**Kick-off: robotic arc-welding cell with positioner**

Contract shops that weld car cross-beams in short runs want a robot cell that one person loads by hand and that their own fitters can keep running with catalogue spares. We expect to build 12 a year. Our part is the robot arm, the positioner that turns the work, the jig for the first beam and a console. Controller, 350 A welding source and compressor stand in their own cabinets. The customer builds the fence.

**The work.** A steel tube, 50 mm across and 1,660 mm long, with thirteen small brackets and one slanting stay; 5.6 kg. It comes off about 50 K warm and must still lift out by hand.

**What it must do**
- Carry 1,500 N of work and added tooling on the jig's table.
- Turn the work a full turn either way, and half a turn within 3 s.
- Hold the work 1.0 to 1.25 m above the floor for loading.
- Reach the whole beam without moving the arm.
- Carry 6 kg on a tool flange to ISO 9409-1-40-4-M6, and bring the wire back to within 0.2 mm.
- Let the shop crane lift the jig off as one unit.

**Where it stands**
- Indoors, among spatter and dust, on floors that fall up to 10 mm over the cell's length.
- Within 4.5 × 2.0 m, including the sweep of the turning work but not the arm's, and at most 3.5 t.
- On three-phase 200 V and 6 bar air.

**Safety.** ISO 10218-2 applies. Any stop button must cut drives, arc and air; closed clamps must stay closed without air. The customer's gate switch and light curtain plug into our circuit.

**Cost.** Aim for a build cost below €110,000 without the cabinets. At this volume tooling has to be cheap or absent.

Processes and suppliers are open.

**Design reasoning**

**A long beam that has to turn over**

The beam is light, but whatever holds thirteen brackets is not. I estimate 280 kg for jig and work, and the brief adds 1,500 N. A positioner with one driven end is the simplest layout. With the load centred half a beam length out, its bearing sees (280 + 153) × 9.81 × 0.83 m = 3.5 kNm before any cradle is counted, and the free end droops. A second support costs a column, one small casting and a ball bearing, so I choose a headstock and a tailstock, 2,990 mm between faces.

The jig could span that gap itself, but then every new jig needs its own long beam. I put a permanent cradle between the faces: a 300 × 100 × 6 box beam, 410 mm off the axis, on two 25 mm swing arms. The jig sits on two pads with eight M12 bolts and two dowels, and lifts off whole. One dowel stands in a slot with 2 mm each way, because the pads are 2,120 mm apart and 50 K moves them 1.3 mm.

Slung round its rails, the jig would have most of its weight above the slings, and could roll over and fall. So four 12 mm plates are welded to the rails' outer sides, beyond the table's ends, with eyes 200 mm above the table. By estimate the jig's centre of mass is 45 mm above the table. With 153 kg more at the tube's height it rises to (275 × 45 + 153 × 218) / 428 = 107 mm, still well below the eyes. If only two of four slings pull, at 45°, each lifts 2.1 kN and the plates see about 60 MPa where they leave the rails.

The tube lies on the turning axis, so its height never changes. The axis is 1,105 mm above the floor, which suits loading.

An offset cradle is out of balance. The beam hangs 420 Nm on the drive, the swing arms 120 and 1,500 N at the table 330. That is 870 Nm before the jig, against 780 Nm rated. A bigger drive would pay for this every day, so I use steel plates. Twelve of 24 kg at 395 mm, with their arms, give 1,250 Nm the other way. With its gussets and pads counted, the bare cradle is then about 670 Nm out toward the weights. Fully loaded, with the load over the middle, it is at most 220 Nm out the other way. Both are inside the rating.

The weights sweep a radius of 581 mm and pass 104 mm above the base's cross members.

The drive is a 2 kW servo, 22:88 gears and a 36.75:1 hollow cycloidal reducer, 147:1 in all, with 2,300 Nm peak. The hollow centre lets air and fieldbus through to the jig; a coil behind it takes up a turn each way. The tail has one self-aligning bearing that can slide at least 3 mm each way in its bore. The cradle grows 1.8 mm over 50 K, so it hardly pushes on the headstock.

**Keeping 350 A out of the bearings**

The welding return must leave a turning jig. Through the bearings it would pit them. I insulate the cradle at both ends with 5 mm laminate discs and sleeved bolts, and take the current from a copper ring on the faceplate with two 32 mm brushes: 350 A over 16 cm² is 22 A/cm². Laminate limits the bolt load. Nine M12 at 30 kN on a 71 mm radius, with friction 0.15, grip 2,900 Nm when new, more than the peak. Laminate creeps, and below 24 kN a screw only the two bushed dowels stop a slip, so the load that remains must be measured.

**Letting go of a warm beam**

Six 90° vees carry the tube under pneumatic clamps with toggle locks, which stay shut without air. Brackets and stay get fourteen hand toggles. Powering them all would more than triple the cylinders, and the cost aim rules it out.

Each bracket rests on two pins, one in a hole and one in a slot. Plain pins would jam: the outermost brackets are 715 mm from the point midway between them and move 0.43 mm at 50 K, while a hole has only 0.15 mm of play each side. So the pin tips are cones with sides at 20° to the axis. Free to grow both ways, the beam rides up them and is free after about 0.8 mm of lift. But the fixed end stop lets it grow only toward the tail: the farthest bracket, 1,620 mm away, moves 0.97 mm and needs 2.3 mm of lift, while the tube's end rubs on the stop. So the stop must draw back once the clamps are shut; that is still to be drawn. All locators sit on 3 mm shim packs, because a welded jig has to be measured in.

**One arm for both ends**

Beside one end of the beam, 830 mm behind the axis, the arm would have the far end 1,856 mm from its waist, more than its wrist reaches. Behind the middle, the farther end is 1,232 mm away. With the shoulder 160 mm forward of the waist and the elbow offset 130 mm, a 760 mm upper arm and an 850 mm forearm reach 1,780 mm to the wrist centre, which leaves room to angle the torch. The cradle beam sweeps 481 mm, and the foremost part of the arm's base stands 567 mm from the axis.

Five axes aim a wire; the sixth turns the torch neck out of the way of clamps. With 6 kg held 100 mm beyond the flange and estimated link masses, the torques are:

| Axis | Needed, Nm | Available, Nm |
|---|---|---|
| Waist, to full speed in 0.2 s | 1,360 | 2,300 peak |
| Shoulder, arm level | 525 | 760 rated |
| Elbow | 140 | 245 rated |
| Roll, wrist bent square | 19 | 36 rated |
| Bend | 19 | 24 rated |
| Twist, load 85 mm off axis | 5 | 12 rated |

The waist repeats the positioner's motor, gears and reducer, so one set of spares serves both. Shoulder and elbow have cycloidal reducers in line with their motors, the roll has a hollow strain-wave unit, and bend and twist have flat ones. The leads of the bend and twist motors run inside the forearm. The stiff welding bundle stays outside, where a fitter can change it. The torch is pinned, so a new one comes back to the same place.

Polyurethane pads on cast lugs are meant to stop a runaway waist or shoulder. Grey iron could break there, so arm base and turret are ductile iron. The upper arm's lug is A356. What a full-speed blow does to lugs and reducers must be worked out before release.

**What twelve a year allows**

Base, plinth, cradle, column and pedestal are sawn box section and cut plate, welded, with only their mounting faces milled. Hollow sections also keep the mass down. Sand casting, with its cheap patterns, is kept for shapes that wrap round gears, bearings or cables: grey iron for headstock and tail housing, A356 for upper arm and elbow. Most wrist pieces are turned or milled from 6061. The arm's rounded covers are printed in PA12, which needs no tool. Gears are hobbed from 16MnCr5 and case-hardened.

**Putting it together**

The plinth goes down first. The base stands on it on six M30 studs, and their cups are welded to the pads once it is level. Riser and headstock follow. The cradle hangs in a sling until the tailstock is shimmed and bolted, and then takes its weights. The jig is built aside. The arm goes up from the waist, each small motor plugged in before its cover closes. Brushes draw out from the rear of the headstock, and the encoder batteries sit behind small plates.

**Against the brief**

- Table load, 1,500 N: met for the drive's torque; by estimate about 970 kg then hangs between the faces, and the torque stays within 670 of 780 Nm. The tilting moment on the headstock's reducer is to be checked.
- Full turn either way: met by the coil, which winds from 60 to 49 mm radius. Whether hose and bus cable last at that bend is to be asked of their makers. Half a turn takes 1.5 s at 120°/s plus starting and stopping; to be tested against 3 s.
- Loading height: met, 1,105 mm.
- Warm beam lifts out: not shown with the fixed end stop; met by calculation once it draws back; to be tested on hot work.
- Reach: met at both tube ends. Torch angle at each seam is to be tested.
- Flange and 6 kg: met, with the load's centre up to 100 mm beyond the flange and 85 mm off the twist axis.
- Wire within 0.2 mm: to be tested.
- Jig off as one unit: met by calculation. It comes off after its air hose, bus cable and return strap are undone, and hangs from four eyes that lie at least 90 mm above its centre of mass. The slings must stand at 45° or steeper. A first lift is to be tested.
- Floor: met for the positioner, whose studs have about 16 mm each way. The arm's pedestal follows the plinth's slope, up to 0.15°. The controller is taught it at setting up, with the wire's tip on three bare rest pins of the levelled jig.
- Space: met, 4.05 × 1.77 m.
- Mass: met, about 2,660 kg by estimate.
- 200 V and 6 bar: met; the clamps work at 5 bar behind a regulator.
- Spatter and dust: gears are sealed and the small motors' plugs covered; to be tested in service.
- Catalogue spares: met for motors, reducers, bearings, clamps and torch; missed for gears, slip ring and rest pins. The buyer must be asked whether he takes these from us.
- Safety: stop buttons, guard inputs and clamps are met in the design. The relay cuts drives, arc and air, and has a socket for gate switch and light curtain; closed clamps are held by their toggle locks. The ISO 10218-2 assessment is to be done.
- Cost: not costed; a priced parts list must be set against the €110,000. Hand toggles, welded structures, the repeated drive and printed covers serve it.

Some weak spots stay open. The positioner turns too far for a hard stop, so only the amplifiers' safe position limits protect its coil, and they must be proven on the first cell. This torch holds the bend to −110°, and its cable holds the twist to about 200° each way. The console stands within the arm's reach, so it is for setting up only; automatic running needs a station outside the fence. We are to pack one loose with its cable, a bought box with stop, reset, start and clamp buttons; so far the model has only its socket. It plugs into the console's post, and the customer screws it to the fence where whoever resets can see the whole cell. After a full-speed blow on a stop, the pads must be renewed and lugs and reducer inspected. The reducers' bolt patterns must be checked against their makers' drawings before anything is drilled.

design.py (build123d, millimetres) builds the pieces and their assembly, and ends with product, the parts list, where each made piece names the folder of its shop programs. Its other words: bodies: what moves as one, the first standing still; joins: how the copies of a body hold; joints: a tree, each at 0 in the pose drawn; couples: gears, screws, belts and cables; cables: drawn only; order: each copy with the way it comes from, and how far; show: about six seconds of the product at work; carries: the load of its use; yearly: how many are made in a year; spec: the ratings, loads, sizes and flows of such a product; drives: what moves each axis; tools: tool points with their payload. Part 1 of 6:

FILE: design.py
"""Arc-welding cell: a six-axis arm behind a headstock-tailstock positioner that carries a clamp jig."""

import functools
import math
from bisect import bisect
from collections import namedtuple
from contextlib import contextmanager
from itertools import accumulate

from build123d import *


def ring(count, pcd, start=0):
    """Places on a bolt circle."""
    turns = [math.radians(start + 360 * k / count) for k in range(count)]
    return [(pcd / 2 * math.cos(a), pcd / 2 * math.sin(a)) for a in turns]


def grid(xs, ys):
    return [(x, y) for x in xs for y in ys]


def pair(half, middle=0):
    return middle - half, middle + half


def shifted(points, dx, dy=0):
    return [(x + dx, y + dy) for x, y in points]


# ---- Screws and fits
PITCH = {3: 0.5, 4: 0.7, 5: 0.8, 6: 1, 8: 1.25, 10: 1.5, 12: 1.75, 16: 2, 20: 1.5, 25: 1.5, 30: 2, 32: 1.5, 40: 1.5}
CLEAR = {3: 3.4, 4: 4.5, 5: 5.5, 6: 6.6, 8: 9, 10: 11, 12: 13.5, 16: 17.5}
CAP_HEAD = {3: 5.5, 4: 7, 5: 8.5, 6: 10, 8: 13, 10: 16, 12: 18, 16: 24}
HEX_KEY = {3: 2.5, 4: 3, 5: 4, 6: 5, 8: 6, 10: 8, 12: 10, 16: 14}
Key = namedtuple("Key", "width proud deep")  # how far it stands over its shaft, and the depth of the hub's keyway
KEYS = {8: Key(3, 1.2, 1.4), 10: Key(3, 1.2, 1.4), 14: Key(5, 2, 2.3), 16: Key(5, 2, 2.3), 19: Key(6, 2.5, 2.8)}  # by shaft, DIN 6885
KEYS |= dict.fromkeys((45, 72), KEYS[19])  # the reducers' thin sleeves take the 6 x 6 key
BIG_DOWEL, JIG_DOWEL, TOOL_DOWEL, SMALL_DOWEL = (12, 30), (8, 24), (6, 12), (4, 16)  # ISO 2338
ZERO_PIN = (4, 8)  # at an axis's zero, a gauge with two pins enters a reamed hole in each of its links
BUFFER, BUFFER_THREAD, STOP_DOG = (32, 16), (16, 20), (16, 25)  # the elbow's overtravel stop: a buffer, and the cap screws whose heads meet it
STOP_PAD, STOP_PAD_BACK, STOP_PAD_SCREWS = (50, 22, 12), 3.5, grid(pair(14), (0,))  # on the cast stop lugs of waist and shoulder
RUN, PRESS, LEAD = 0.05, 0.02, 0.5  # play and interference on a diameter; lead-in chamfer
SNUG, SLIP = 0.01, 0.02  # interference of a bearing ring; play of a keyed hub
EDGE_BREAK = 0.3  # on cut edges that a hand meets
WASHERS = {6: (6.4, 12, 1.6), 8: (8.4, 16, 1.6), 10: (10.5, 20, 2), 12: (13, 24, 2.5), 16: (17, 30, 3)}  # ISO 7089
THICK_WASHER = (13, 35, 5)  # DIN 6340
Clinch = namedtuple("Clinch", "thread hole shank d high")
PANEL_NUT, FLOOR_NUT = Clinch(4, 5.4, 0.9, 7.9, 2), Clinch(8, 10.5, 2.2, 12.7, 5.5)  # self-clinching nuts
CORD, GROOVE, GROOVE_W = 2, 1.5, 2.7  # O-rings, squeezed by a quarter
EARTH_LUG = (12, 12)  # its barrel stands so far from the screw, and so high
GREASE_PLUG, GREASE_THREAD = 8, 12  # two to each gear chamber, to fill and to vent it

# ---- Plinth
Tube = namedtuple("Tube", "w h wall")
PLINTH_X, PLINTH_Y = (-50, 3880), (-535, 1190)
PLINTH_TUBE, PLINTH_SKIN = Tube(100, 100, 3), 5
PLINTH_TOP = PLINTH_TUBE.h + PLINTH_SKIN
PLINTH_SEAMS = (PLINTH_X[0], 1550, 2700, PLINTH_X[1])
PLINTH_RIBS = (0, 100, 750, 1550, 1865, 2150, 2700, 3250, 3830)  # one lies under each rear foot of the base
ANCHOR_BAR = (90, 500, 16)  # under the pedestal's bolts
VENT = 6
COVER_Y, COVER_SHEET, COVER_LIP, COVER_SLANT, COVER_SLOPE = (210, PLINTH_Y[1]), 2, 30, 140, 48  # over the hose and bus cable beside the plinth's head end
COVER_SCREWS = grid((20,), (260, 700, 1140))

# ---- Positioner base
BASE_LENGTH, BASE_WIDTH, RAIL_TOP = 3900, 1000, 420
RAIL, RAIL_CAP = Tube(125, 150, 7), 6
RAIL_Y, RAIL_BOTTOM = (BASE_WIDTH - RAIL.w) / 2, RAIL_TOP - RAIL.h
DECK_LENGTH, DECK = 460, 20
DECK_TOP = RAIL_TOP + DECK
CROSS_MEMBERS = (RAIL.w / 2, DECK_LENGTH - RAIL.w / 2, *range(650, 3051, 600), BASE_LENGTH - DECK_LENGTH + RAIL.w / 2, BASE_LENGTH - RAIL.w / 2)
FOOT_INSET, FOOT_Y, MID_FOOT = 85, 420, 1850
FEET = grid((FOOT_INSET, MID_FOOT, BASE_LENGTH - FOOT_INSET), pair(FOOT_Y))
CORNER_BLOCK, MID_BLOCK = (300, 200, 20), (240, 200, 20)
FOOT_PAD, PAD_ANCHORS = (130, 150, 15), [(0, -56), (0, 56)]
CUP_D, CUP_H, CUP_FLOOR, CUP_PLAY = 64, 22, 8, 1
STUD, STUD_LENGTH, STUD_HEX, STUD_HEX_Z, STUD_NUT = 30, 160, 46, (56, 84), 15  # M30 x 2
# The air's service unit and safe exhaust valve stand on the head deck, behind the riser
SERVICE_UNIT, SERVICE_UNIT_AT, EXHAUST_VALVE, EXHAUST_VALVE_AT, AIR_PORT_Z = (90, 50, 110), (320, 310), (70, 70, 110), (200, 310), 90

# ---- Riser
RISER_X, RISER_HALF, RISER_TOP = (10, 450), 250, 640
RISER_FOOT, RISER_LID, RISER_WALL, RISER_LIP = 20, 25, 15, 5
RISER_HIGH = RISER_TOP - RISER_LID - DECK_TOP - RISER_FOOT
RISER_END_HALF, RISER_SIDE_Y, RISER_PORT = 230, 165, 55
RISER_BOLTS = grid((80, 245, 410), pair(205))
SWITCH_POST, SWITCH_POST_AT = (45, 5, 250), (453, -135)
SWITCH, SWITCH_FACE, SWITCH_PITCH = (30, 52, 14), 40, 18  # its sensing end stands so far above its two screws
SWITCH_LEAN, SWITCH_GAP, ZERO_DOG = 23, 3, (12, 16)  # it points at the axis, and squarely faces a screw head in the faceplate's rim when the jig is level

# Every hole of a reducer's two bolt circles is drilled in the pieces that it joins, but for six at the tool flange
Servo = namedtuple("Servo", "label side length spigot nose shaft reach pcd screw flange grams")
SERVO_2K = Servo("AC servo motor 2 kW 200 V, 24 V brake, absolute encoder", 130, 190, 110, 5, 19, 42, 145, 8, 14, 9800)
SERVO_750 = Servo("AC servo motor 750 W 200 V, 24 V brake, absolute encoder", 80, 140, 70, 3, 16, 35, 90, 5, 10, 3100)
SERVO_200 = Servo("AC servo motor 200 W 200 V, 24 V brake, absolute encoder", 60, 110, 50, 3, 14, 28, 70, 4, 8, 1300)
SERVO_100 = Servo("AC servo motor 100 W 200 V, 24 V brake, absolute encoder", 40, 84, 30, 2.5, 8, 22, 46, 3, 6, 650)
Reducer = namedtuple("Reducer", "label ratio flange body out length front back pcd bolts screw out_pcd out_bolts out_screw hollow sleeve stub shaft grams")
RV100C = Reducer("hollow cycloidal reducer RV-100C, 36.75:1", 36.75, 250, 210, 176, 73, 24, 49, 233, 14, 10, 142, 9, 12, 58, 72, 31, 0, 19500)
RV80N = Reducer("cycloidal reducer RV-80N, 141:1", 141, 190, 160, 136, 74, 26, 48, 175, 16, 8, 100, 12, 10, 0, 32, 20, 19, 9300)
RV25N = Reducer("cycloidal reducer RV-25N, 126:1", 126, 133, 112, 94, 62, 20, 42, 123, 16, 5, 68, 12, 8, 0, 26, 18, 16, 3800)
SHF32 = Reducer("hollow strain wave reducer, size 32, 50:1", 50, 142, 110, 96, 56, 28, 44, 132, 12, 5, 76, 12, 6, 22, 45, 17, 0, 3100)
CSD20 = Reducer("flat strain wave reducer, size 20, 50:1", 50, 70, 56, 46, 30, 8, 22, 63, 6, 3, 36, 12, 4, 0, 16, 14, 8, 650)
CSD20_BEND = CSD20._replace(label="flat strain wave reducer, size 20, with input shaft, 100:1", ratio=100, out_bolts=6, sleeve=10, stub=20, shaft=0)
PILOT = 3  # how deep an output flange sits in its link
OUTPUT_PIN_ANGLES, OUTPUT_PIN_DEEP = pair(80, 270), 12  # dowel holes in the hollow reducer's output, between its bolts
OUTPUT_PINS = [ring(1, RV100C.out_pcd, angle)[0] for angle in OUTPUT_PIN_ANGLES]
Gear = namedtuple("Gear", "module teeth width bore hub hub_length screw")
MAIN_WHEEL, MAIN_PINION = Gear(2, 88, 20, RV100C.sleeve, 96, 10, 5), Gear(2, 22, 25, SERVO_2K.shaft, 36, 11, 5)
ROLL_WHEEL, ROLL_PINION = Gear(1, 66, 8, SHF32.sleeve, 60, 8, 4), Gear(1, 44, 13, SERVO_200.shaft, 28, 11, 4)
BACKLASH = 0.06  # modules
MAIN_CENTRES = MAIN_WHEEL.module * (MAIN_WHEEL.teeth + MAIN_PINION.teeth) / 2
ROLL_CENTRES = ROLL_WHEEL.module * (ROLL_WHEEL.teeth + ROLL_PINION.teeth) / 2
# The hollow drive of waist and positioner, measured back from the reducer's output face
MAIN_WALL, MAIN_MOTOR, MOTOR_PAD = 107, 121, 140
CABLE_TUBE, CABLE_TUBE_BORE, CABLE_TUBE_SEAT = 134, 50, 28
TUBE_BUSH_BORE, TUBE_BUSH_HEAD, TUBE_BUSH_SHANK, TUBE_BUSH_GRIP = 42, 7, 12, 0.1
SEAL_D, SEAL_W, ROLL_SEAL = 72, 8, (26, 35, 5)
GEAR_BEARING = (70, 90, 10)  # 61814: the centre gear's second bearing, behind the wheel; its outer ring floats
GEAR_FLOOR = MAIN_WALL + GEAR_BEARING[2] + 1
SEAL_FLOOR, SEAL_BOSS, SEAL_BOSS_TOP = GEAR_FLOOR + SEAL_W + 1, 84, 131

# ---- Headstock; its housing is measured from the turning axis at the rear face
AXIS_Z, HEAD_X, HEAD_LENGTH, HEAD_R, HEAD_WALL = 1105, 90, 325, 195, 12
HEAD_DROP = AXIS_Z - RISER_TOP
HEAD_BOX, HEAD_FOOT, HEAD_FLANGE = (305, 150), (312, 192, 35), 22  # length, half width, thickness
HEAD_BOLTS = grid((50, 284), pair(171))
HEAD_RIM = [(200, 188), (200, -92), (156, -150), (156, -340), (190, -350), (190, -HEAD_DROP)]
HEAD_COVER_EDGE, HEAD_COVER = [(95, 176), (176, 62), (176, -88), (146, -150), (146, -455)], 5
HEAD_COVER_SCREWS = [(s * y, z) for y, z in ((75, 163), (162, 0), (134, -220), (134, -440)) for s in (-1, 1)]
HEAD_OPENING = [(78, 150), (120, 80), (120, -410)]
HEAD_MOUNTS = grid(pair(166), (156,)) + grid(pair(170), (-400,))  # for wall mounting
SidePad = namedtuple("SidePad", "x z w h y")
TOP_PAD, MID_PAD = SidePad(113, -18, 92, 120, 202), SidePad(96, -136, 152, 100, 192)
HEAD_RIB, HEAD_PLUG, EYE_X, EYE_BOSS = (156, 174), (258, -256), 185, 203
HEAD_PLUG_Y = HEAD_BOX[1] + 22
HEAD_RIB_Y, HEAD_RIB_TOP, PLAIN_PAD_Y = 190, -60, 183  # on the near side the middle pad is blind, and the rib runs on over it
SIDE_COVER = 4
HEAD_SOCKETS = {"Weld socket": (-42, 20), "Encoder socket": (0, 20), "Motor socket": (42, 32)}  # place and thread; no plug fits another's socket
HATCH, HATCH_AT, HATCH_WINDOW = (96, 220, 2), (-20, -250), (66, 130)
CABLE_FLANGE, CABLE_FLANGE_SCREWS, GLAND_THREAD, GLAND_PITCH = (155, 10), ring(4, 126, 90), 50, 1.5
BRUSHES, BRUSH_D, BRUSH_BOSS, BRUSH_SCREWS = grid(pair(50), (139,)), 38, 50, grid(pair(27), (0,))  # drawn out from the rear
BRUSH_FACE, SLIP_RING, SLIP_RING_SCREWS = 32, (224, 336, 5), ring(8, 244)  # 22 A/cm2 at 350 A
DRUM_PLUGS = [(174, HEAD_R, 8), (310, HEAD_R - 3, 12)]  # along the near side: where, the drum's radius there, and the thread
HEAD_GREASE, HEAD_EARTH = [(0, 135), (-100, -125)], (100, -170)
COIL_R, COIL_PITCH, COIL_X, COIL_QUARTERS = 60, 25, 42, 15  # takes up a turn each way
FACEPLATE_D, FACEPLATE, THROUGH_BORE, CENTRING = 430, 50, 55, 80
CENTRING_PLAY = 0.5  # at the centring ring's end, so that the weight arm seats on the swing arm
INSULATOR, INSULATOR_D, INSULATOR_SPIGOT, DOWEL_BUSH = 5, 192, 10, (20, 16)
BUSH_PLAY = 0.2  # round each dowel: the disc centres the faceplate, the screws grip 2,900 N m, and the dowels stop it from slipping further
SLEEVE_HOLE, SLEEVE_GRIP, SLEEVE_HEAD = 16.5, 25, (THICK_WASHER[1], 3)  # 30 kN on a screw is 40 MPa in the laminate
FACE_X = HEAD_X + HEAD_LENGTH + INSULATOR + FACEPLATE

# ---- Tailstock
SPAN = 2990
TAIL_FACE_X = FACE_X + SPAN
COLUMN, COLUMN_X, COLUMN_TOP, COLUMN_PORT = Tube(300, 300, 8), 3690, 1003, (50, 85)
COLUMN_FOOT, COLUMN_LID = (360, 440, 20), (340, 340, 20)
COLUMN_HIGH = COLUMN_TOP - COLUMN_LID[2] - DECK_TOP - COLUMN_FOOT[2]
COLUMN_BOLTS = grid(pair(75), pair(186))
TAIL_X, TAIL_LENGTH, TAIL_R, TAIL_FOOT = 3610, 110, 68, (104, 240, 24)  # housing
TAIL_SHIM = 2  # chosen to bring the tailstock in line
TAIL_DROP, TAIL_BOLTS = AXIS_Z - COLUMN_TOP - TAIL_SHIM, grid(pair(36), pair(102))
TAIL_BEARING, TAIL_NUT = (55, 100, 25), (75, 13)  # 2211-2RS and KMK11
TAIL_FLOAT = 3  # the one self-aligning bearing slides in its bore, so that the cradle may be out of line and may grow
TAIL_COVER, TAIL_COVER_SCREWS = 3, ring(4, 118, 45)
TAIL_SHOULDER, TAIL_BORE = 68, 25
TAIL_SEAT = TAIL_X - TAIL_FACE_X - INSULATOR - TAIL_BEARING[2] / 2

# ---- Cradle and jig: x along the axis, y across the jig, z toward the counterweights
JIG_TILT = 72
SWING_ARM, SWING_HALF, SWING_Z = 25, 160, (-470, 140)
BEAM, BEAM_Z = Tube(300, 100, 6), -410
BEAM_X = (FACE_X + SWING_ARM, TAIL_FACE_X - SWING_ARM)
GUSSET, GUSSET_Y = (110, 300, 12), 130
WEIGHT_ARM, WEIGHT_ARM_HALF, WEIGHT_ARM_Z, WEIGHT_ARM_BORE = 25, 115, (-45, 555), 50
ARM_BOLTS, LOW_BOLTS, ARM_DOWEL = grid(pair(98), (0, 55, 110)), grid(pair(90), (-120,)), [(0, 110)]
WEIGHT, WEIGHT_PLATES, WEIGHT_Z, WEIGHT_CORNER = (390, 320, 25), 6, 395, 28
WEIGHT_BOLTS, WEIGHT_EYES = grid(pair(85), pair(105, WEIGHT_Z)), grid(pair(168), (WEIGHT_Z,))
JIG_PAD, JIG_PADS, JIG_BOLTS = (130, 276, 15), (900, 3020), grid(pair(40), pair(42))
JIG_SLOT = (BIG_DOWEL[0] + 4, BIG_DOWEL[0] + SLIP)  # for the tail's dowel
JIG_RAIL, JIG_RAIL_Y, JIG_X, JIG_END = Tube(50, 100, 4), 105, (800, 3120), (300, 130, 12)
RETURN_BOLT = (-138, 25)  # in the jig's end, for the strap of the welding current
JIG_RAIL_Z = BEAM_Z + BEAM.h / 2 + 2 * JIG_PAD[2] + JIG_RAIL.h / 2
TABLE = 12
TABLE_Z = JIG_RAIL_Z + JIG_RAIL.h / 2 + TABLE
JIG_EYE, JIG_EYE_HOLE, JIG_EYE_HIGH = (100, 325, 12), (18, 300), 200  # the hole lies so far above the table, over the jig's centre of mass
TABLE_EDGE = [(975, -140), (1090, -212), (1520, -212), (1600, -342), (2600, -342), (2790, -212), (2930, -140), (2930, 140), (2800, 315), (1290, 320), (1090, 140), (975, 140)]
TABLE_WINDOWS = [(x, -10, 130, 70) for x in (1400, 1710, 2070, 2800)]
SHIM = 3  # packs of leaves under every locator, made up as the jig is measured in
# The work, a cross-car beam
WORK_D, WORK_WALL, WORK_X = 50, 2, (1100, 2760)
STAY_D, STAY_X, STAY_LEGS, STAY_BEND, STAY_RADIUS = 25, 1770, (71, 330), 26, 75
BRACKET_W, BRACKET, BRACKET_END, LOCATOR, INNER_REST = 30, 3, 15, 8, 50  # each bracket has a hole for one rest pin, and a slot for the inner one
# Power clamp stations, from the blade's face at the work's axis
STATIONS, BRIGHT_STATIONS = (1190, 1490, 1800, 2160, 2340, 2520), (1490, 1800)
BLADE, BLADE_Y, BLADE_TOP, VEE_ROOT = 15, (30, 140), -8, 7
BLADE_BOLTS, BLADE_DOWELS = grid((55, 115), (-150,)), grid((55, 115), (-180,))
ANGLE, ANGLE_WALL, ANGLE_Z = 98, 10, TABLE_Z + SHIM  # 100 x 100 x 12, faced square outside
ANGLE_BOLTS, ANGLE_DOWELS = grid((85,), (55, 115)), grid((50,), (55, 115))
CLAMP_W, CLAMP_PIVOT, CLAMP_BOLTS, CLAMP_OPENS = 70, (85, 35), grid((120, 168), (-15,)), 100
CLAMP_DOWELS = grid((92, 195), (-15,))  # pressed into the clamp; they carry the clamping force
BLADE_SLOT = (JIG_DOWEL[0] + 2, JIG_DOWEL[0] + SLIP)  # for the outer dowel of each pair
CLAMP_ARM, CLAMP_ARM_TOP, FINGER, FINGER_BOLTS = 18, 62, (44, 20), grid((BLADE / 2,), pair(12))
FINGER_TOP = WORK_D / 2 + FINGER[1]
# Toggle clamps: where each presses on a bracket; and by that distance from the tube, the head that carries it and the place of its post
TOGGLES = [(1300, 80), (1930, 80), (2030, 80), (2670, 80), (1290, -170), (1560, -170), (1640, -300),
           (1950, -170), (2120, -300), (2210, -170), (2400, -300), (2480, -80), (2720, -80)]
POST_HEADS = {80: ("Short head", 176), 170: ("Middle head", 176), 300: ("Long head", 245)}
POST, POST_FOOT, POST_HEAD, POST_HEAD_W = Tube(40, 40, 4), (60, 96, 10), 12, 56
POST_BOLTS, POST_DOWELS = [(-16, -38), (16, 38)], [(16, -38), (-16, 38)]
REST_D, REST_H, REST_SHANK, REST_DEEP, REST_TIP, REST_CONE = 24, 10, 12, 10, 6, 20
POST_TOP = -BRACKET / 2 - REST_H - POST_HEAD
TOGGLE_BOLTS, TOGGLE_PIVOT, TOGGLE_OPENS, TOGGLE_END = grid((46,), pair(20)), (48, 42), 90, 72
# The stay butts against the tube, and lies in two vees and on a flat; a toggle clamp presses it between the vees
STAY_CLAMP, STAY_VEES, STAY_FLAT, STAY_REST_W, STAY_SPINE, STAY_TIPS = 160, pair(70), -207, 20, 22, -26
STAY_HEAD = STAY_D / 2 - REST_H - BRACKET - POST_TOP
VALVES_AT, IO_BOX_AT, RECEIVER_AT = (2300, 245), (2660, 260), (1385, 270)
VALVES, IO_BOX, RECEIVER, LUG = (260, 90, 95), (170, 100, 150), (56, 56, 200), 12

# ---- Console: x across, y up the slope, z out of the panel
CONSOLE_AT, CONSOLE_SLOPE = (-96, 850, 1000), 48
CONSOLE_W, CONSOLE_L, CONSOLE_D, SHEET, CONSOLE_LIP = 600, 480, 230, 2, 22
PANEL_SKIRT, PANEL_SCREWS = 18, grid(pair(270), (14, CONSOLE_L - 14))
BUTTON_HOLE, BUTTON_THREAD = 22.5, 22  # IEC 60947-5-1
BUTTON_COLUMNS, GREEN_ROWS, RED_ROWS = [47 * k for k in range(-4, 5)], (342, 206), (274, 138)
GREEN_BUTTONS = grid(BUTTON_COLUMNS, GREEN_ROWS) + grid(pair(35), (410,))
RED_BUTTONS, SELECTOR_AT, STOP_AT = grid(BUTTON_COLUMNS, RED_ROWS), (-45, 70), (45, 70)
LEGEND, LEGEND_DROP, STOP_LEGEND, STOP_LEGEND_AT = (420, 20, 1.5), 30, 130, (0, 34)
CONSOLE_POST, CONSOLE_POST_X, CONSOLE_FOOT = Tube(80, 80, 3), 205, (280, 280, 8)
CONSOLE_ANCHORS, CONSOLE_RIB = grid(pair(112), pair(112)), (85, 90, 6)
POST_INLETS, POST_PORT = grid(range(150, 401, 50), (0,)), 40  # jig bus, zero switch, controller, exhaust valve, guard and outside station
BLANKING_AT = (50, -130)  # a spare cut-out in each side
CONSOLE_HEAD = (400, 240, 6)  # spreads a push on the console into its post
SLOPE = math.radians(CONSOLE_SLOPE)
POST_MEETS = (CONSOLE_POST_X - CONSOLE_AT[0] - (CONSOLE_D + CONSOLE_HEAD[2]) * math.sin(SLOPE)) / math.cos(SLOPE)
CONSOLE_POST_HIGH = CONSOLE_AT[2] - (CONSOLE_D + CONSOLE_HEAD[2]) * math.cos(SLOPE) + POST_MEETS * math.sin(SLOPE) - PLINTH_TOP - CONSOLE_FOOT[2]
PLC, PLC_AT, TERMINALS, TERMINALS_AT = (190, 90, 80), (-130, 340), (220, 45, 45), (140, 340)
RELAY, RELAY_AT = (100, 45, 110), (140, 410)

# ---- Pedestal
ARM_AT, PEDESTAL_TOP = (1850, 830), 1020
PEDESTAL, PEDESTAL_FOOT, PEDESTAL_LID = Tube(350, 350, 8), (500, 500, 20), (400, 400, 20)
PEDESTAL_HIGH = PEDESTAL_TOP - PEDESTAL_LID[2] - PLINTH_TOP - PEDESTAL_FOOT[2]
PEDESTAL_BOLTS, PEDESTAL_RIB = grid(pair(205), pair(205)), (68, 160, 12)
PEDESTAL_TONGUE = (-290, 120)  # it closes the connector box of the arm's base from below

# ---- Arm: x forward, y to its left
SHOULDER_UP, SHOULDER_OUT, UPPER_ARM, ELBOW_UP, FOREARM = 500, 160, 760, 130, 850
POSE = {"waist": -10, "shoulder": -8, "elbow": 56, "roll": 0, "bend": 42, "twist": 80}
RANGE = {"waist": (-170, 170), "shoulder": (-90, 155), "elbow": (-180, 85), "roll": (-190, 190), "bend": (-130, 130), "twist": (-400, 400)}
DRAFT, STOCK = 1.5, 3
ARM_FOOT, ARM_FEET, WAIST_R, WAIST_UP, BASE_DECK = (340, 22), grid(pair(140), pair(140)), 150, 120, 22  # base
ARM_DOWELS = [(100, -150), (-100, 150)]
# The waist's output is centred by its seat and clocked by one dowel in a radial slot; nine M12 at 50 kN grip 4,800 N m, twice the peak
WAIST_SLOT = (BIG_DOWEL[0] + 2, BIG_DOWEL[0] + SLIP)
BASE_BOX, BASE_WINDOW, BASE_PLATE, BASE_HOLE = (-280, 108, 104), (-216, 76, 104), (110, 146, 4), 54
BASE_PLATE_SCREWS, BASE_ROOF, BASE_EARTH = grid(pair(46), pair(64)), 12, (-222, -78)
# The harness is plugged in from behind, below the turret's swing: housings of sizes 16 B and 6 B, EN 175301-801
Connector = namedtuple("Connector", "length pitch cutout at turn")
POWER_CONNECTOR, SIGNAL_CONNECTOR = Connector(113, 103, 82, (-30, 50), 0), Connector(80, 70, 48, (62, 50), 90)
CONNECTOR_W, CONNECTOR_ROWS, CONNECTOR_CUTOUT, CONNECTOR_HIGH = 43, 32, 35, 29
CONNECTOR_PLATE, CONNECTOR_PLATE_SCREWS = 4, grid(pair(100), (20, 84))
# Overtravel stops, 1 to 5 degrees beyond the ranges; angles are from the upright, forward.
# Base and turret are of ductile iron, so that their lugs take the blow of a runaway arm without breaking off
WAIST_STOP, WAIST_LUG, WAIST_LUG_Z, WAIST_LUG_W, WAIST_BRACKET, TOWER_HALF, DECK_END = 171, (185, 255), (9, 33), 22, 36, 32, 172
SHOULDER_STOPS, ARM_LUG_ANGLE, ARM_LUG, ARM_LUG_HALF, ARM_LUG_Z = (-95, 160), -38, (112, 162), 26, (-64, 12)
SHOULDER_LUG, SHOULDER_LUG_Y = [(96, 35), (170, 35), (156, 75), (72, 75)], (77, 12)  # out from the axis, and on from the middle of the arm's lug
ELBOW_STOP, ELBOW_BUFFER, ELBOW_DOGS, ELBOW_DOG_Z = 100, 29, (132, -169), -33
SIDE = 78  # from the arm's middle plane to the output faces of shoulder and elbow
TURRET_HUB, TURRET_Y, TURRET_SKIRT = 108, (-56, 28), 6
SHOULDER_Z = SHOULDER_UP - WAIST_UP
HUB_FACE, HUB_FLOOR, HUB_RECESS, HUB_CAP, HUB_SEAT = -36, -12, 128, 140, 15
# Rows of the upper arm: along it, its two edges, its inner and outer face, fullness
ARM_ROWS = [(-105, -105, 105, -30, 23, 5, 0), (40, -98, 106, -31, 25, 5, 0), (140, -52, 106, -33, 33, 4, 0), (260, -12, 112, -33, 36, 3.5, 0),
            (400, 2, 116, -32, 36, 3.5, 0), (530, -8, 108, -32, 35, 3.5, 0), (640, -54, 98, -31, 29, 4, 0), (725, -88, 93, -30, 24, 5, 0), (852, -92, 92, -30, 23, 5, 0)]
ARM_ROOM = [(116, -50, 93, -24, 22, 3.5, 0), (150, -40, 98, -26, 26, 3.5, 0), (260, -6, 106, -27, 30, 3.5, 0), (400, 8, 110, -26, 30, 3.5, 0),
            (530, -2, 102, -26, 29, 3.5, 0), (610, -32, 93, -25, 24, 3.5, 0), (644, -46, 89, -24, 21, 3.5, 0)]
ARM_WINDOWS, ARM_WINDOW = ((185, 62), (600, 56)), (100, 44)
CONDUIT_PLATE, CONDUIT_PLATE_Z, CONDUIT_PLATE_SCREWS = (126, 60, 6), 39, grid(pair(55), pair(22))
ELBOW_R, ELBOW_Y, ELBOW_MOTOR_Y, ELBOW_TOP = 80, (-61, 62), 12, 182
ROLL_X, ROLL_MOTOR_X, ROLL_WALL, ROLL_NOSE, ROLL_CHAMBER = 135, 46, 12, (77, 107), 86
ELBOW_BOX, ELBOW_ROOM = (-62, 106, 78), (-46, 90, 96, 164)
REAR_COVER_SCREWS, REAR_COVER = [(-53, ELBOW_UP), (97, ELBOW_UP), (22, 172), (22, 89)], 74
MOTOR_COVER, MOTOR_COVER_SCREWS = (128, 100, 152), ring(4, 140, 45)
# The cable ways pass a 13 plug beside the thickest lead, which is 7
CONDUIT, CONDUIT_INLET, CONDUIT_HOLE, FITTING_BORE, LEAD_WAY = 28, (89, -18, 29), 25, 21, 22
FITTING_SEAT, FITTING_HIGH, FITTING_THREAD = 8, 26, 9
# The harness is gripped under the base's deck and again in a hood on the turret, and twists over the 360 between them
HARNESS_D, HARNESS_CLAMP_X, HARNESS_CLAMP_Z, HARNESS_STUD = 28, -110, 45, (8, 12)
HOOD, HOOD_WALL, HOOD_PAD, HOOD_FOOT, HOOD_SCREWS, HOOD_PORT_Z = (80, 100, 215), 4, 70, 138, grid(pair(30), pair(60)), 180
SPLIT_GLAND, MOTOR_CABLES = 40, [(9, 8.6, 32), (9, 8.6, -32), (5, 10.8, 85), (5, 10.8, -85)]  # diameter and place of the 2 kW motors' cables in the harness
FEEDER_PLATE, FEEDER_PLATE_BOLTS = (-225, 55, -55, 95, 8), grid((14, 42), (-35, 75))
FEEDER_AT, FEEDER_BOLTS, FEEDER_OUTLET = (-125, 20), grid(pair(75), pair(60)), (10, 110)
ADAPTER_D, ADAPTER, FOREARM_SPIGOT, FOREARM_SCREWS, FOREARM_PIN = 122, 16, 92, ring(12, 108, 15), (54, 0)
SKIRT = [(58, 4), (58, -20), (71.5, -20), (71.5, -26), (74.5, -26), (74.5, -16), (ADAPTER_D / 2, 4)]  # on the adapter, over the roll reducer and its screws
FOREARM_FLANGE, FOREARM_ROOT, FOREARM_D, FOREARM_BORE = 8, 94, 82, 66
FORK_LENGTH, FORK_R, FORK_HALF, FORK_GAP, FORK_THROAT, FORK_CONE = 255, 46, 48, 28, 104, 46
FORK_SPIGOT, FORK_SHRINK = (68, 60), 0.08  # the warmed forearm is shrunk on, and holds 600 N m; a pin in a notch clocks it
FORK_SCREW_X, FORK_PIN_X, FORK_BORE = -285, -260, 50
FOREARM_END = FOREARM - ROLL_X - FORK_LENGTH
BEND_MOTOR_X, MOTOR_WINDOW, MOTOR_PLATE, MOTOR_PLATE_SCREWS = -150, (46, 8.5), (76, 50, 4), grid(pair(28), pair(16))
FORK_COVER, FORK_COVER_SCREWS = (-206, 44, 34), grid((-150, -55), pair(34))
PULLEY_TEETH, BELT_PITCH, BELT_W, BELT_Y, BELT_TRAVEL = 30, 3, 9, 60.5, 5
PULLEY_FLANGE, PULLEY_HUB, PULLEY_SCREW = 1.5, (22, 6), (3, 4)  # the set screw stands in the hub, beside the teeth
BEND_BEARING = (45, 58, 7)  # 61809; its outer ring floats
WRIST_BORE, BEND_SPIGOT = 24, 4  # one bore through the wrist housing centres both the reducer's output and the trunnion
TRUNNION_NOSE, TRUNNION_HEAD, TRUNNION_BORE, TRUNNION_SCREWS = 8, (49, 3), 18, ring(3, 36, 60)
WRIST_R, WRIST_HALF, WRIST_NECK, WRIST_POCKET = 38, 27, 112, 90
NOSE_D, NOSE, NOSE_SCREWS, NOSE_PINS, TWIST_X = 88, 45, grid(pair(13), pair(30)), grid((0,), pair(30)), 162
FLANGE_D, FLANGE, FLANGE_PCD, FLANGE_PILOT = 50, 14, 40, 25  # ISO 9409-1-40-4-M6: rim h8, recess and pin hole H7
FLANGE_PIN = ring(1, FLANGE_PCD, 45)
FLANGE_BOLTS = [p for k, p in enumerate(ring(CSD20.out_bolts, CSD20.out_pcd)) if k > 3 and k % 3]  # those that lie clear of the tool's screws and pin
SENSOR_D, SENSOR, SENSOR_PCD, SENSOR_PIN_ANGLE = 64, 36, 48, 26
SENSOR_SCREWS, SENSOR_PINS = ring(4, SENSOR_PCD, 45), ring(2, SENSOR_PCD, SENSOR_PIN_ANGLE)
SMALL_SLOT, SMALL_SLOT_DEEP = (SMALL_DOWEL[0] + 1, SMALL_DOWEL[0] + SLIP), 9  # for the second dowel of the wrist nose and of the torch bracket
TORCH_BRACKET, TORCH_OFFSET, TORCH_GRIP, TORCH_CLAMP = 20, 85, 38, 28
TORCH_LENGTH, TORCH_NECK, TORCH_PIN = 400, 290, 4  # the bracket's pin stands so far into the torch's shank
MOTOR_PLUG, ENCODER_PLUG = (13, 36), (9, 30)  # in the leads of the four small motors, each under a cover
COVER_WALL = 3
CELL_HOLDER, CELL_PEGS = (-7, 0), [(-6, -23.2), (6, 23.2)]  # Keystone 2460
BOARD, BOARD_HOLES, BOARD_PLUG, STANDOFF = (44, 84, 1.6), grid(pair(17), pair(37)), (12, 16), (4.2, 10)


# ======================================================================== features
# Plane.YZ looks along +x, with places (y, z); Plane.XZ looks along -y, with places (x, z).
ADD, CUT = Mode.ADD, Mode.SUBTRACT
CENTRE = [(0, 0)]


def outline(corners, plane=Plane.XY):
    """A sketch through corners (x, y), or (x, y, radius) where they are rounded."""
    points, legs = [Vector(*c[:2]) for c in corners], []
    for k, corner in enumerate(corners):
        here, radius = points[k], corner[2] if len(corner) > 2 else 0
        back, on = (points[k - 1] - here).normalized(), (points[(k + 1) % len(points)] - here).normalized()
        half = math.acos(max(-1, min(1, back.dot(on)))) / 2
        setback = radius / math.tan(half)
        crown = here + (back + on).normalized() * (radius / math.sin(half) - radius) if radius else None
        legs.append((here + back * setback, crown, here + on * setback))
    with BuildSketch(plane) as sketch:
        with BuildLine():
            for k, (start, crown, end) in enumerate(legs):
                if (start - legs[k - 1][2]).length > 1e-6:
                    Line(legs[k - 1][2], start)
                if crown is not None:
                    ThreePointArc(start, crown, end)
        make_face()
    return sketch.sketch


def box(x0, x1, y0, y1, radius=0):
    return [(x0, y0, radius), (x1, y0, radius), (x1, y1, radius), (x0, y1, radius)]


def centred(w, h, radius=0, at=(0, 0)):
    return box(*pair(w / 2, at[0]), *pair(h / 2, at[1]), radius)


def both_sides(half, radius=0):
    """Corners of an outline that is symmetric about its second axis."""
    return [(x, y, radius) for x, y in half] + [(-x, y, radius) for x, y in reversed(half)]


def prism(corners, start, end, plane=Plane.XY, mode=ADD, taper=0):
    extrude(outline(corners, plane.offset(start)), abs(end - start), dir=plane.z_dir * math.copysign(1, end - start), taper=taper, mode=mode)


def discs(points, d, start, end, plane=Plane.XY, mode=ADD, taper=0):
    with BuildSketch(plane.offset(start)) as sketch:
        with Locations(*points):
            Circle(d / 2)
    extrude(sketch.sketch, abs(end - start), dir=plane.z_dir * math.copysign(1, end - start), taper=taper, mode=mode)


def holes(points, d, start, end, plane=Plane.XY):
    discs(points, d, start, end, plane, CUT)


def dowel_slot(at, size, angle, start, end):
    """It holds a dowel across, and leaves it room along the angle."""
    with BuildSketch(Plane.XY.offset(start)) as sketch:
        with Locations(at):
            SlotOverall(*size, rotation=angle)
    extrude(sketch.sketch, end - start, mode=CUT)


def tapped(points, size, mouth, end, plane=Plane.XY):
    """Blind threads; the tap drill goes four pitches further."""
    holes(points, size, mouth, end, plane)
    holes(points, core_drill(size), end, end + math.copysign(4 * PITCH[size], end - mouth), plane)


def grease_ports(ports):
    """Each is a plane on the outside, and the depth to the chamber."""
    for plane, deep in ports:
        holes(CENTRE, GREASE_PLUG, 3, -GREASE_THREAD, plane)
        holes(CENTRE, core_drill(GREASE_PLUG), 0, -deep, plane)


def core_drill(size):
    return math.ceil((size - PITCH[size]) * 10 - 1e-6) / 10


def turned(profile, plane=Plane.XY, mode=ADD, at=(0, 0)):
    """Revolves corners (radius, height) about the plane's normal."""
    origin = plane.from_local_coords(at)
    revolve(outline(profile, Plane(origin, x_dir=plane.x_dir, z_dir=-plane.y_dir)), Axis(origin, plane.z_dir), mode=mode)


def bush(bore, outside, start, end, lead=LEAD):
    """Corners of a ring with all four edges broken."""
    a, b = bore / 2, outside / 2
    return [(a + lead, start), (b - lead, start), (b, start + lead), (b, end - lead), (b - lead, end), (a + lead, end), (a, end - lead), (a, start + lead)]


def seat(d, mouth, floor, plane=Plane.XY, at=(0, 0)):
    """A bore with its lead-in."""
    way = math.copysign(LEAD, floor - mouth)
    turned([(0, mouth), (d / 2 + LEAD, mouth), (d / 2, mouth + way), (d / 2, floor), (0, floor)], plane, CUT, at)


def drafted(corners, left, right=None, taper=DRAFT, mode=ADD):
    """A block of a casting that is parted at y = 0: its outline there, and how far it reaches to -y and +y."""
    prism(corners, 0, left, Plane.XZ, mode, taper)
    prism(corners, 0, -(right or left), Plane.XZ, mode, taper)


def drum(profile, plane, limits, at=(0, 0)):
    """A round body of such a casting, whose axis lies in the parting; its ends lean in from the limits (x0, x1, z0, z1)."""
    with BuildPart() as body:
        turned(profile, plane, at=at)
    with BuildPart() as ends:
        drafted(box(*limits), max(corner[0] for corner in profile) + 1, taper=1.1)
    add(body.part & ends.part)


def hexagon(across, start, end, plane=Plane.XY, mode=ADD):
    prism(ring(6, across / math.cos(math.pi / 6)), start, end, plane, mode)


def keyway_top(shaft):
    return shaft / 2 + KEYS[shaft].deep


def key_top(shaft):
    return shaft / 2 + KEYS[shaft].proud


def key(shaft, start, end):
    prism(box(shaft / 2 - 1, key_top(shaft), *pair(KEYS[shaft].width / 2 - 0.01)), start, end)


def keyway(shaft, start, end):
    prism(box(0, keyway_top(shaft), *pair(KEYS[shaft].width / 2)), start, end, mode=CUT)


def rim(radius, angle, height, plane=Plane.XY, at=(0, 0)):
    """A plane on the rim of a round body that stands on the given plane."""
    way = plane.x_dir.rotate(Axis((0, 0, 0), plane.z_dir), angle)
    return Plane(plane.from_local_coords((*at, height)) + way * radius, z_dir=way)


def zero_holes(planes):
    for plane in planes:
        holes(CENTRE, ZERO_PIN[0], 3, -ZERO_PIN[1], plane)


def leaning(radius, angle):
    """The place (forward, up) at an angle from the upright."""
    return radius * math.sin(math.radians(angle)), radius * math.cos(math.radians(angle))


def vee(d, top):
    """Half the width at the height top, and the height of the point, of the 90 degree vee in which a round lies that is centred on 0."""
    return d / math.sqrt(2) + top, -d / math.sqrt(2)


def plate(corners, thickness, *groups):
    """A flat piece on z = 0, with groups of (places, diameter) through it."""
    with BuildPart() as part:
        prism(corners, 0, thickness)
        for places, d in groups:
            holes(places, d, 0, thickness)
    return part.part


def dressed(flat):
    """A flat piece too large to tumble, with its outline and windows broken on both faces."""
    with BuildPart() as part:
        add(flat)
        rims = [wire for face in part.faces().filter_by(Plane.XY) for wire in face.wires() if len(wire.edges()) > 1]
        chamfer([edge for wire in rims for edge in wire.edges()], EDGE_BREAK)
    return part.part


def hollow_section(tube, start, end):
    """Box section along x."""
    prism(centred(tube.w, tube.h, 2 * tube.wall), start, end, Plane.YZ)
    prism(centred(tube.w - 2 * tube.wall, tube.h - 2 * tube.wall, tube.wall), start, end, Plane.YZ, CUT)


def beam(tube, length, places=None, d=VENT):
    """A length of box section, with holes in its lower wall: one vent, unless others are given."""
    with BuildPart() as part:
        hollow_section(tube, 0, length)
        holes(places or [(length / 2, 0)], d, -tube.h / 2, 0)
    return part.part


def rib(foot, high, thickness):
    return plate([(0, 0), (foot, 0), (foot, 12), (12, high), (0, high)], thickness)


def cap(corners, deep, edge, start=0, plane=Plane.XY):
    """An open shell with a rounded crown."""
    for inset, mode in ((0, ADD), (COVER_WALL, CUT)):
        with BuildPart() as form:
            with BuildSketch(plane.offset(start)):
                add(outline(corners))
                offset(amount=-inset) if inset else None
            extrude(amount=deep - inset)
            fillet(form.faces().sort_by(Axis(plane.origin, plane.z_dir))[-1].edges(), edge - inset)
        add(form.part, mode=mode)


def section(x, y0, y1, z0, z1, n, mid, slope):
    """The outline across x: y0 to y1 wide at height mid, z0 to z1 high, n for its fullness. Both halves lean in by the draft."""
    y, half, edges = (y0 + y1) / 2, (y1 - y0) / 2, []
    for high in (z1 - mid, z0 - mid):
        lean = min(slope * abs(high), 0.6 * half)
        turns = [k * math.pi / 400 for k in range(401)]
        rise = [abs(math.sin(t)) ** (2 / n) if 0 < k < 400 else 0 for k, t in enumerate(turns)]
        fine = [Vector(x, y + (half - lean * r) * math.copysign(abs(math.cos(t)) ** (2 / n), math.cos(t)), mid + high * r) for t, r in zip(turns, rise)]
        run = [0, *accumulate((b - a).length for a, b in zip(fine, fine[1:]))]
        spots = [(bisect(run, s := run[-1] * k / 12) - 1, s) for k in range(1, 12)]
        points = [fine[0], *(fine[i] + (fine[i + 1] - fine[i]) * ((s - run[i]) / (run[i + 1] - run[i])) for i, s in spots), fine[-1]]
        ways = [Vector(0, -lean, way * high).normalized() * (run[-1] / 12) for way in (1, -1)]
        edges.append(Edge.make_spline(points, ways, parameters=list(range(13)), scale=False))
    return Wire(edges)


def barrel_end(row, depth):
    """Rows that close an end as a barrel about z, narrowing at its tip for draft."""
    x, y0, y1, z0, z1, n, mid = row
    y, out = (y0 + y1) / 2, []
    for f in (0.12, 0.2, 0.3, 0.4, 0.5, 0.6, 0.7, 0.8, 0.87, 0.93, 0.97, 0.99, 1):
        fz = 1 - (1 - f) ** 4 * 1.3
        out.append((x + depth * (1 - math.sqrt(1 - f * f)), y + (y0 - y) * f, y + (y1 - y) * f, mid + (z0 - mid) * fz, mid + (z1 - mid) * fz, n, mid))
    return out


def even(rows):
    """Rows at even steps, on curves that pass through the given ones and never overshoot them."""
    steps = [math.hypot(b[0] - a[0], max(abs(v - u) for u, v in zip(a[1:5], b[1:5]))) for a, b in zip(rows, rows[1:])]
    rates = [[(v - u) / h for u, v in zip(a, b)] for a, b, h in zip(rows, rows[1:], steps)]
    slopes = [rates[0], *([2 * p * q / (p + q) if p * q > 0 else 0 for p, q in zip(a, b)] for a, b in zip(rates, rates[1:])), rates[-1]]
    out, count = [], min(max(round(sum(steps) / 25), 20), 40)
    for i in range(count):
        s, k = i * sum(steps) / (count - 1), 0
        while k < len(steps) - 1 and s > steps[k]:
            s, k = s - steps[k], k + 1
        t, h = s / steps[k], steps[k]
        out.append([(1 + 2 * t) * (1 - t) ** 2 * a + t * (1 - t) ** 2 * h * p + t * t * (3 - 2 * t) * b + t * t * (t - 1) * h * q
                    for a, b, p, q in zip(rows[k], rows[k + 1], slopes[k], slopes[k + 1])])
    return out


def lofted(rows, barrels=None):
    """A smooth solid along x through rows (x, y0, y1, z0, z1, n, mid); barrels: the radii that close its ends."""
    if barrels:
        rows = barrel_end(rows[0], barrels[0]) + rows[1:-1] + barrel_end(rows[-1], -barrels[1])[::-1]
    rows = even(rows)
    near = [(rows[max(k - 1, 0)], rows[min(k + 1, len(rows) - 1)]) for k in range(len(rows))]
    steep = [min(math.hypot(1, max(abs(b[1] - a[1]), abs(b[2] - a[2])) / (b[0] - a[0])), 4) for a, b in near]
    return Solid.make_loft([section(*r, math.tan(math.radians(DRAFT)) * s) for r, s in zip(rows, steep)])


def motor_bolts(servo):
    return ring(4, servo.pcd, 45)


def case_bolts(unit):
    return ring(unit.bolts, unit.pcd, 180 / unit.bolts)


def output_bolts(unit):
    """An odd number of them is symmetric about y."""
    return ring(unit.out_bolts, unit.out_pcd, 90 if unit.out_bolts % 2 else 180 / unit.out_bolts)


# ======================================================================== plinth and base
FOOT_SCREWS = [p for foot in FEET for p in shifted(PAD_ANCHORS, *foot)]
FLOOR_SCREWS = FOOT_SCREWS + shifted(CONSOLE_ANCHORS, CONSOLE_POST_X, CONSOLE_AT[1])
BEAM_START, RIB_START = PLINTH_X[0] + PLINTH_SKIN, PLINTH_Y[0] + PLINTH_TUBE.w
COVER_X = PLINTH_X[0] - COVER_SHEET


def make_plinth_beam():
    """It lies with its holes up; they clear the floor plates' nuts."""
    tips = [(x - BEAM_START, RIB_START - PLINTH_TUBE.w / 2 - y) for x, y in FOOT_SCREWS if y < RIB_START]
    return beam(PLINTH_TUBE, PLINTH_X[1] - PLINTH_SKIN - BEAM_START, tips, 20)


def make_plinth_rib():
    """It lies with its holes up, like the beam."""
    tips = [(y - RIB_START, x) for x, y in shifted(FLOOR_SCREWS, -PLINTH_RIBS[1]) if abs(x) < PLINTH_TUBE.w / 2 and y > RIB_START]
    return beam(PLINTH_TUBE, PLINTH_Y[1] - PLINTH_TUBE.w - RIB_START, tips, 20)


def make_plinth_cap():
    return plate(centred(PLINTH_TUBE.w, PLINTH_TUBE.h, 3), PLINTH_SKIN)


def plinth_plate(k):
    """One of the three floor plates, with the holes of what stands on it."""
    start, end = PLINTH_SEAMS[k:k + 2]
    groups = [([(x - start, y) for x, y in places if start < x < end], d)
              for places, d in ((FLOOR_SCREWS, FLOOR_NUT.hole), (shifted(PEDESTAL_BOLTS, *ARM_AT), CLEAR[16]), (shifted(COVER_SCREWS, COVER_X), 5))]
    return dressed(plate(box(0, end - start, *PLINTH_Y, 1), PLINTH_SKIN, *[g for g in groups if g[0]]))


def make_head_floor_plate():
    return plinth_plate(0)


def make_middle_floor_plate():
    return plinth_plate(1)


def make_tail_floor_plate():
    return plinth_plate(2)


def make_cable_cover():
    """Its lip lies on the floor plate, and it slopes down from there to the floor."""
    t, slope = COVER_SHEET, math.radians(COVER_SLOPE)
    x, z = -COVER_SLANT * math.cos(slope), -COVER_SLANT * math.sin(slope)
    with BuildPart() as part:
        prism([(COVER_LIP, 0), (COVER_LIP, t), (-t * math.tan(slope / 2), t, 2 * t), (x - t * math.sin(slope), z + t * math.cos(slope)), (x, z), (0, 0, t)],
              -COVER_Y[0], -COVER_Y[1], Plane.XZ)
        chamfer(part.faces().sort_by(SortBy.AREA).filter_by(GeomType.PLANE)[:4].edges(), EDGE_BREAK)
        holes(COVER_SCREWS, CLEAR[5], 0, t)
    return part.part


def make_anchor_bar():
    return plate(centred(*ANCHOR_BAR[:2]), ANCHOR_BAR[2], ([(0, y) for _, y in PEDESTAL_BOLTS[:2]], 16))


def make_foot_pad():
    with BuildPart() as part:
        prism(centred(*FOOT_PAD[:2], 8), 0, FOOT_PAD[2])
        for at in PAD_ANCHORS:  # countersunk for ISO 10642 M8
            turned([(0, 0), (4.5, 0), (4.5, FOOT_PAD[2] - 4.5), (9, FOOT_PAD[2]), (0, FOOT_PAD[2])], mode=CUT, at=at)
    return part.part

def make_foot_cup():
    """It finds its own place on the pad, up to 10 each way, and is welded there once the base stands level."""
    with BuildPart() as part:
        turned([(0, 0), (CUP_D / 2, 0), (CUP_D / 2, CUP_H - 4), (CUP_D / 2 - 4, CUP_H), (0, CUP_H)])
        seat(STUD + CUP_PLAY, CUP_H, CUP_FLOOR)
    return part.part


def make_levelling_stud():
    r, (low, high) = STUD / 2, STUD_HEX_Z
    with BuildPart() as part:
        turned([(0, 0), (r - 1.5, 0), (r, 1.5), (r, STUD_LENGTH - 1.5), (r - 1.5, STUD_LENGTH), (0, STUD_LENGTH)])
        hexagon(STUD_HEX, low, high)
    return part.part


def make_rail():
    return beam(RAIL, BASE_LENGTH - 2 * RAIL_CAP, [(x - RAIL_CAP, 0) for x, _ in FEET[::2]], 70)


def make_cross_member():
    return beam(RAIL, BASE_WIDTH - 2 * RAIL.w)


def make_rail_cap():
    return plate(centred(RAIL.w, RAIL.h, 3), RAIL_CAP)


def make_head_deck():
    air = shifted(lugs(SERVICE_UNIT), *SERVICE_UNIT_AT) + shifted(lugs(EXHAUST_VALVE), *EXHAUST_VALVE_AT)
    return dressed(plate(box(0, DECK_LENGTH, *pair(BASE_WIDTH / 2), 3), DECK, (RISER_BOLTS, 16), (air, 6)))


def make_tail_deck():
    return dressed(plate(box(-DECK_LENGTH, 0, *pair(BASE_WIDTH / 2), 3), DECK, (shifted(COLUMN_BOLTS, COLUMN_X - BASE_LENGTH), 16)))


def make_corner_block():
    length, width, thick = CORNER_BLOCK
    edge = BASE_WIDTH / 2 - FOOT_Y
    return dressed(plate(box(-FOOT_INSET, length - FOOT_INSET, -edge, width - edge, 3), thick, (CENTRE, STUD)))


def make_middle_block():
    length, width, thick = MID_BLOCK
    edge = BASE_WIDTH / 2 - FOOT_Y
    return dressed(plate(box(*pair(length / 2), -edge, width - edge, 3), thick, (CENTRE, STUD)))


# ======================================================================== riser, column, pedestal
def make_riser_foot():
    return dressed(plate(box(*RISER_X, *pair(RISER_HALF), 5), RISER_FOOT, (RISER_BOLTS, CLEAR[16])))


def make_riser_top():
    return dressed(plate(box(RISER_X[0] - RISER_LIP, RISER_X[1] + RISER_LIP, *pair(RISER_HALF), 5), RISER_LID, (shifted(HEAD_BOLTS, HEAD_X), 16)))


def make_riser_end():
    return dressed(plate(box(*pair(RISER_END_HALF), 0, RISER_HIGH), RISER_WALL))


def make_riser_side():
    return plate(box(RISER_X[0] + RISER_WALL, RISER_X[1] - RISER_WALL, 0, RISER_HIGH), RISER_WALL, ([(sum(RISER_X) / 2, RISER_HIGH / 2)], RISER_PORT))


SWITCH_R = FACEPLATE_D / 2 + ZERO_DOG[0] + SWITCH_GAP + SWITCH_FACE
SWITCH_AT = shifted([leaning(-SWITCH_R, SWITCH_LEAN)], -SWITCH_POST_AT[1], HEAD_DROP)[0]
SWITCH_SCREWS = shifted(ring(2, SWITCH_PITCH, -SWITCH_LEAN), *SWITCH_AT)


def make_switch_post():
    leg, wall, high = SWITCH_POST
    with BuildPart() as part:
        prism([(0, 0), (leg, 0), (leg, wall), (wall, wall), (wall, leg), (0, leg)], 0, high)
        holes(SWITCH_SCREWS, 4, 0, -wall, Plane.XZ)
    return part.part


def make_column():
    with BuildPart() as part:
        hollow_section(COLUMN, 0, COLUMN_HIGH)
        holes([(COLUMN_PORT[1], 0)], COLUMN_PORT[0], -COLUMN.h / 2, 0)
    return part.part


def make_column_foot():
    return dressed(plate(centred(*COLUMN_FOOT[:2], 10), COLUMN_FOOT[2], (COLUMN_BOLTS, CLEAR[16])))


def make_column_top():
    return dressed(plate(centred(*COLUMN_LID[:2], 10), COLUMN_LID[2], (shifted(TAIL_BOLTS, TAIL_X - COLUMN_X), 12)))


def make_tail_shim():
    return plate(centred(*TAIL_FOOT[:2], 5), TAIL_SHIM, (TAIL_BOLTS, CLEAR[12]))


def make_pedestal_tube():
    return beam(PEDESTAL, PEDESTAL_HIGH)


def make_pedestal_foot():
    return dressed(plate(centred(*PEDESTAL_FOOT[:2], 15), PEDESTAL_FOOT[2], (PEDESTAL_BOLTS, CLEAR[16]), (CENTRE, 200)))


def make_pedestal_top():
    """Its x is the arm's."""
    half, (rear, tongue) = PEDESTAL_LID[0] / 2, PEDESTAL_TONGUE
    edge = [(x, y, r) for y, x, r in both_sides([(half, half), (half, -half), (tongue, -half), (tongue, rear)], 15)]
    return dressed(plate(edge, PEDESTAL_LID[2], (ARM_FEET, 16), (ARM_DOWELS, BIG_DOWEL[0])))


def make_pedestal_rib():
    return rib(*PEDESTAL_RIB)


# ======================================================================== headstock and tailstock
HEAD_SEAT, HEAD_GEAR_WALL, HEAD_MOTOR = HEAD_LENGTH - RV100C.back, HEAD_LENGTH - MAIN_WALL, HEAD_LENGTH - MAIN_MOTOR
HEAD_REDUCER_WALL, HEAD_FRONT_R = HEAD_LENGTH - RV100C.length + 2, HEAD_R - 15
MOTOR_BELOW, HEAD_MOTOR_WALL = (0, -MAIN_CENTRES), HEAD_MOTOR - STOCK
HEAD_PORTS = [(Plane((HEAD_MOTOR_WALL, *at), z_dir=(-1, 0, 0)), 20) for at in HEAD_GREASE]
BRUSH_HOLES = [at for brush in BRUSHES for at in shifted(BRUSH_SCREWS, *brush)]
HEAD_BOSS = HEAD_LENGTH - SEAL_BOSS_TOP
HEAD_MOTOR_PAD = box(*pair(MOTOR_PAD / 2), -MAIN_CENTRES - MOTOR_PAD / 2, -SEAL_BOSS / 2 - 1, 22)
DRUM_PORTS = [(Plane((x, -r, 0), z_dir=(0, -1, 0)), size) for x, r, size in DRUM_PLUGS]
COVERED_PADS = [(1, TOP_PAD), (-1, TOP_PAD), (-1, MID_PAD)]  # 1 is the near side
DOG_WAY = Vector(0, -1, 0).rotate(Axis.Z, -SWITCH_LEAN)
DOG_Z = SWITCH_POST_AT[0] - SWITCH_POST[1] - SWITCH[2] / 2 - (FACE_X - FACEPLATE)
DOG_PLANE = Plane(DOG_WAY * FACEPLATE_D / 2 + (0, 0, DOG_Z), z_dir=DOG_WAY)


def pad_screws(pad):
    return grid(pair(pad.w / 2 - 11), pair(pad.h / 2 - 11))


@functools.cache
def headstock_casting():
    """Parted upright through the axis, with stock on its rear face, nose and sole."""
    (box_length, box_half), (foot_length, foot_half, foot) = HEAD_BOX, HEAD_FOOT
    with BuildPart() as flange:
        prism([(0, HEAD_RIM[0][1] + 6), *both_sides(HEAD_RIM[:-1] + [(HEAD_RIM[-1][0], foot / 2 - HEAD_DROP)], 8)], -20, 40, Plane.YZ)
        with BuildPart(mode=Mode.INTERSECT):
            drafted(box(-STOCK - 3, HEAD_FLANGE + 4, -HEAD_DROP - 50, 250), 210, taper=1.1)
    with BuildPart() as part:
        drum([(0, 0), (HEAD_R, 0), (HEAD_R, HEAD_GEAR_WALL), (HEAD_R - 3, HEAD_GEAR_WALL + 8), (HEAD_R - 3, HEAD_LENGTH + 10), (0, HEAD_LENGTH + 10)], Plane.YZ,
             (10, HEAD_LENGTH + 5.8, *pair(HEAD_DROP)))
        with BuildPart():
            drafted(box(8, box_length, 12 - HEAD_DROP, -20, 14), box_half)
        drafted(box(4, foot_length, -HEAD_DROP - 5.8, foot - HEAD_DROP + 3.4, 6), foot_half, taper=1.1)
        add(flange.part)
        for side, middle, rib_top in ((1, MID_PAD._replace(y=PLAIN_PAD_Y), HEAD_RIB_TOP), (-1, MID_PAD, MID_PAD.z)):
            for pad in (TOP_PAD, middle):
                prism(centred(pad.w + 6, pad.h + 6, 10, (pad.x, pad.z)), side * 130, side * pad.y, Plane.XZ, taper=2)
            prism(box(HEAD_RIB[0] - 2, HEAD_RIB[1] + 2, foot / 2 - HEAD_DROP, rib_top, 5), side * 130, side * HEAD_RIB_Y, Plane.XZ, taper=2)
            discs([HEAD_PLUG], 40, side * 130, side * HEAD_PLUG_Y, Plane.XZ, taper=4)
        drum([(0, HEAD_R - 10), (26, HEAD_R - 10), (22, EYE_BOSS + 10), (0, EYE_BOSS + 10)], Plane.XY, (0, HEAD_LENGTH, 0, EYE_BOSS + STOCK), (EYE_X, 0))
    return part.part


@functools.cache
def headstock_room():
    """Motor room, gear chamber and the hollow of the nose, with a print at each end."""
    r, inside, wall = HEAD_R - HEAD_WALL, HEAD_BOX[1] - HEAD_WALL, HEAD_MOTOR_WALL
    with BuildPart() as part:
        turned([(0, HEAD_FLANGE - 2), (r, HEAD_FLANGE - 2, 8), (r, wall, 8), (SEAL_BOSS / 2, wall), (SEAL_BOSS / 2, HEAD_BOSS), (28, HEAD_BOSS),
                (28, HEAD_GEAR_WALL), (r - 3, HEAD_GEAR_WALL, 8), (r - 3, HEAD_REDUCER_WALL, 8), (RV100C.body / 2 - STOCK, HEAD_REDUCER_WALL), (RV100C.body / 2 - STOCK, HEAD_SEAT + STOCK),
                (HEAD_FRONT_R, HEAD_SEAT + STOCK), (HEAD_FRONT_R, HEAD_LENGTH + 45), (0, HEAD_LENGTH + 45)], Plane.YZ)
        low = HEAD_FOOT[2] - HEAD_DROP - 8
        prism([(HEAD_FLANGE - 2, -50), (HEAD_FLANGE - 2, low, 8), (HEAD_BOX[0] - HEAD_WALL - 3, low, 12), (HEAD_BOX[0] - HEAD_WALL - 3, -HEAD_R - 2, 12),
               (wall, -HEAD_R - 2), (wall, -50)], -inside, inside, Plane.XZ)
        prism(both_sides(HEAD_OPENING, 15), -45, HEAD_FLANGE, Plane.YZ)
        discs([MOTOR_BELOW], SERVO_2K.spigot - 2 * STOCK, wall, HEAD_GEAR_WALL, Plane.YZ)
        holes(BRUSHES, BRUSH_BOSS, HEAD_GEAR_WALL, HEAD_REDUCER_WALL, Plane.YZ)  # bosses that keep the brushes out of the grease
    return part.part
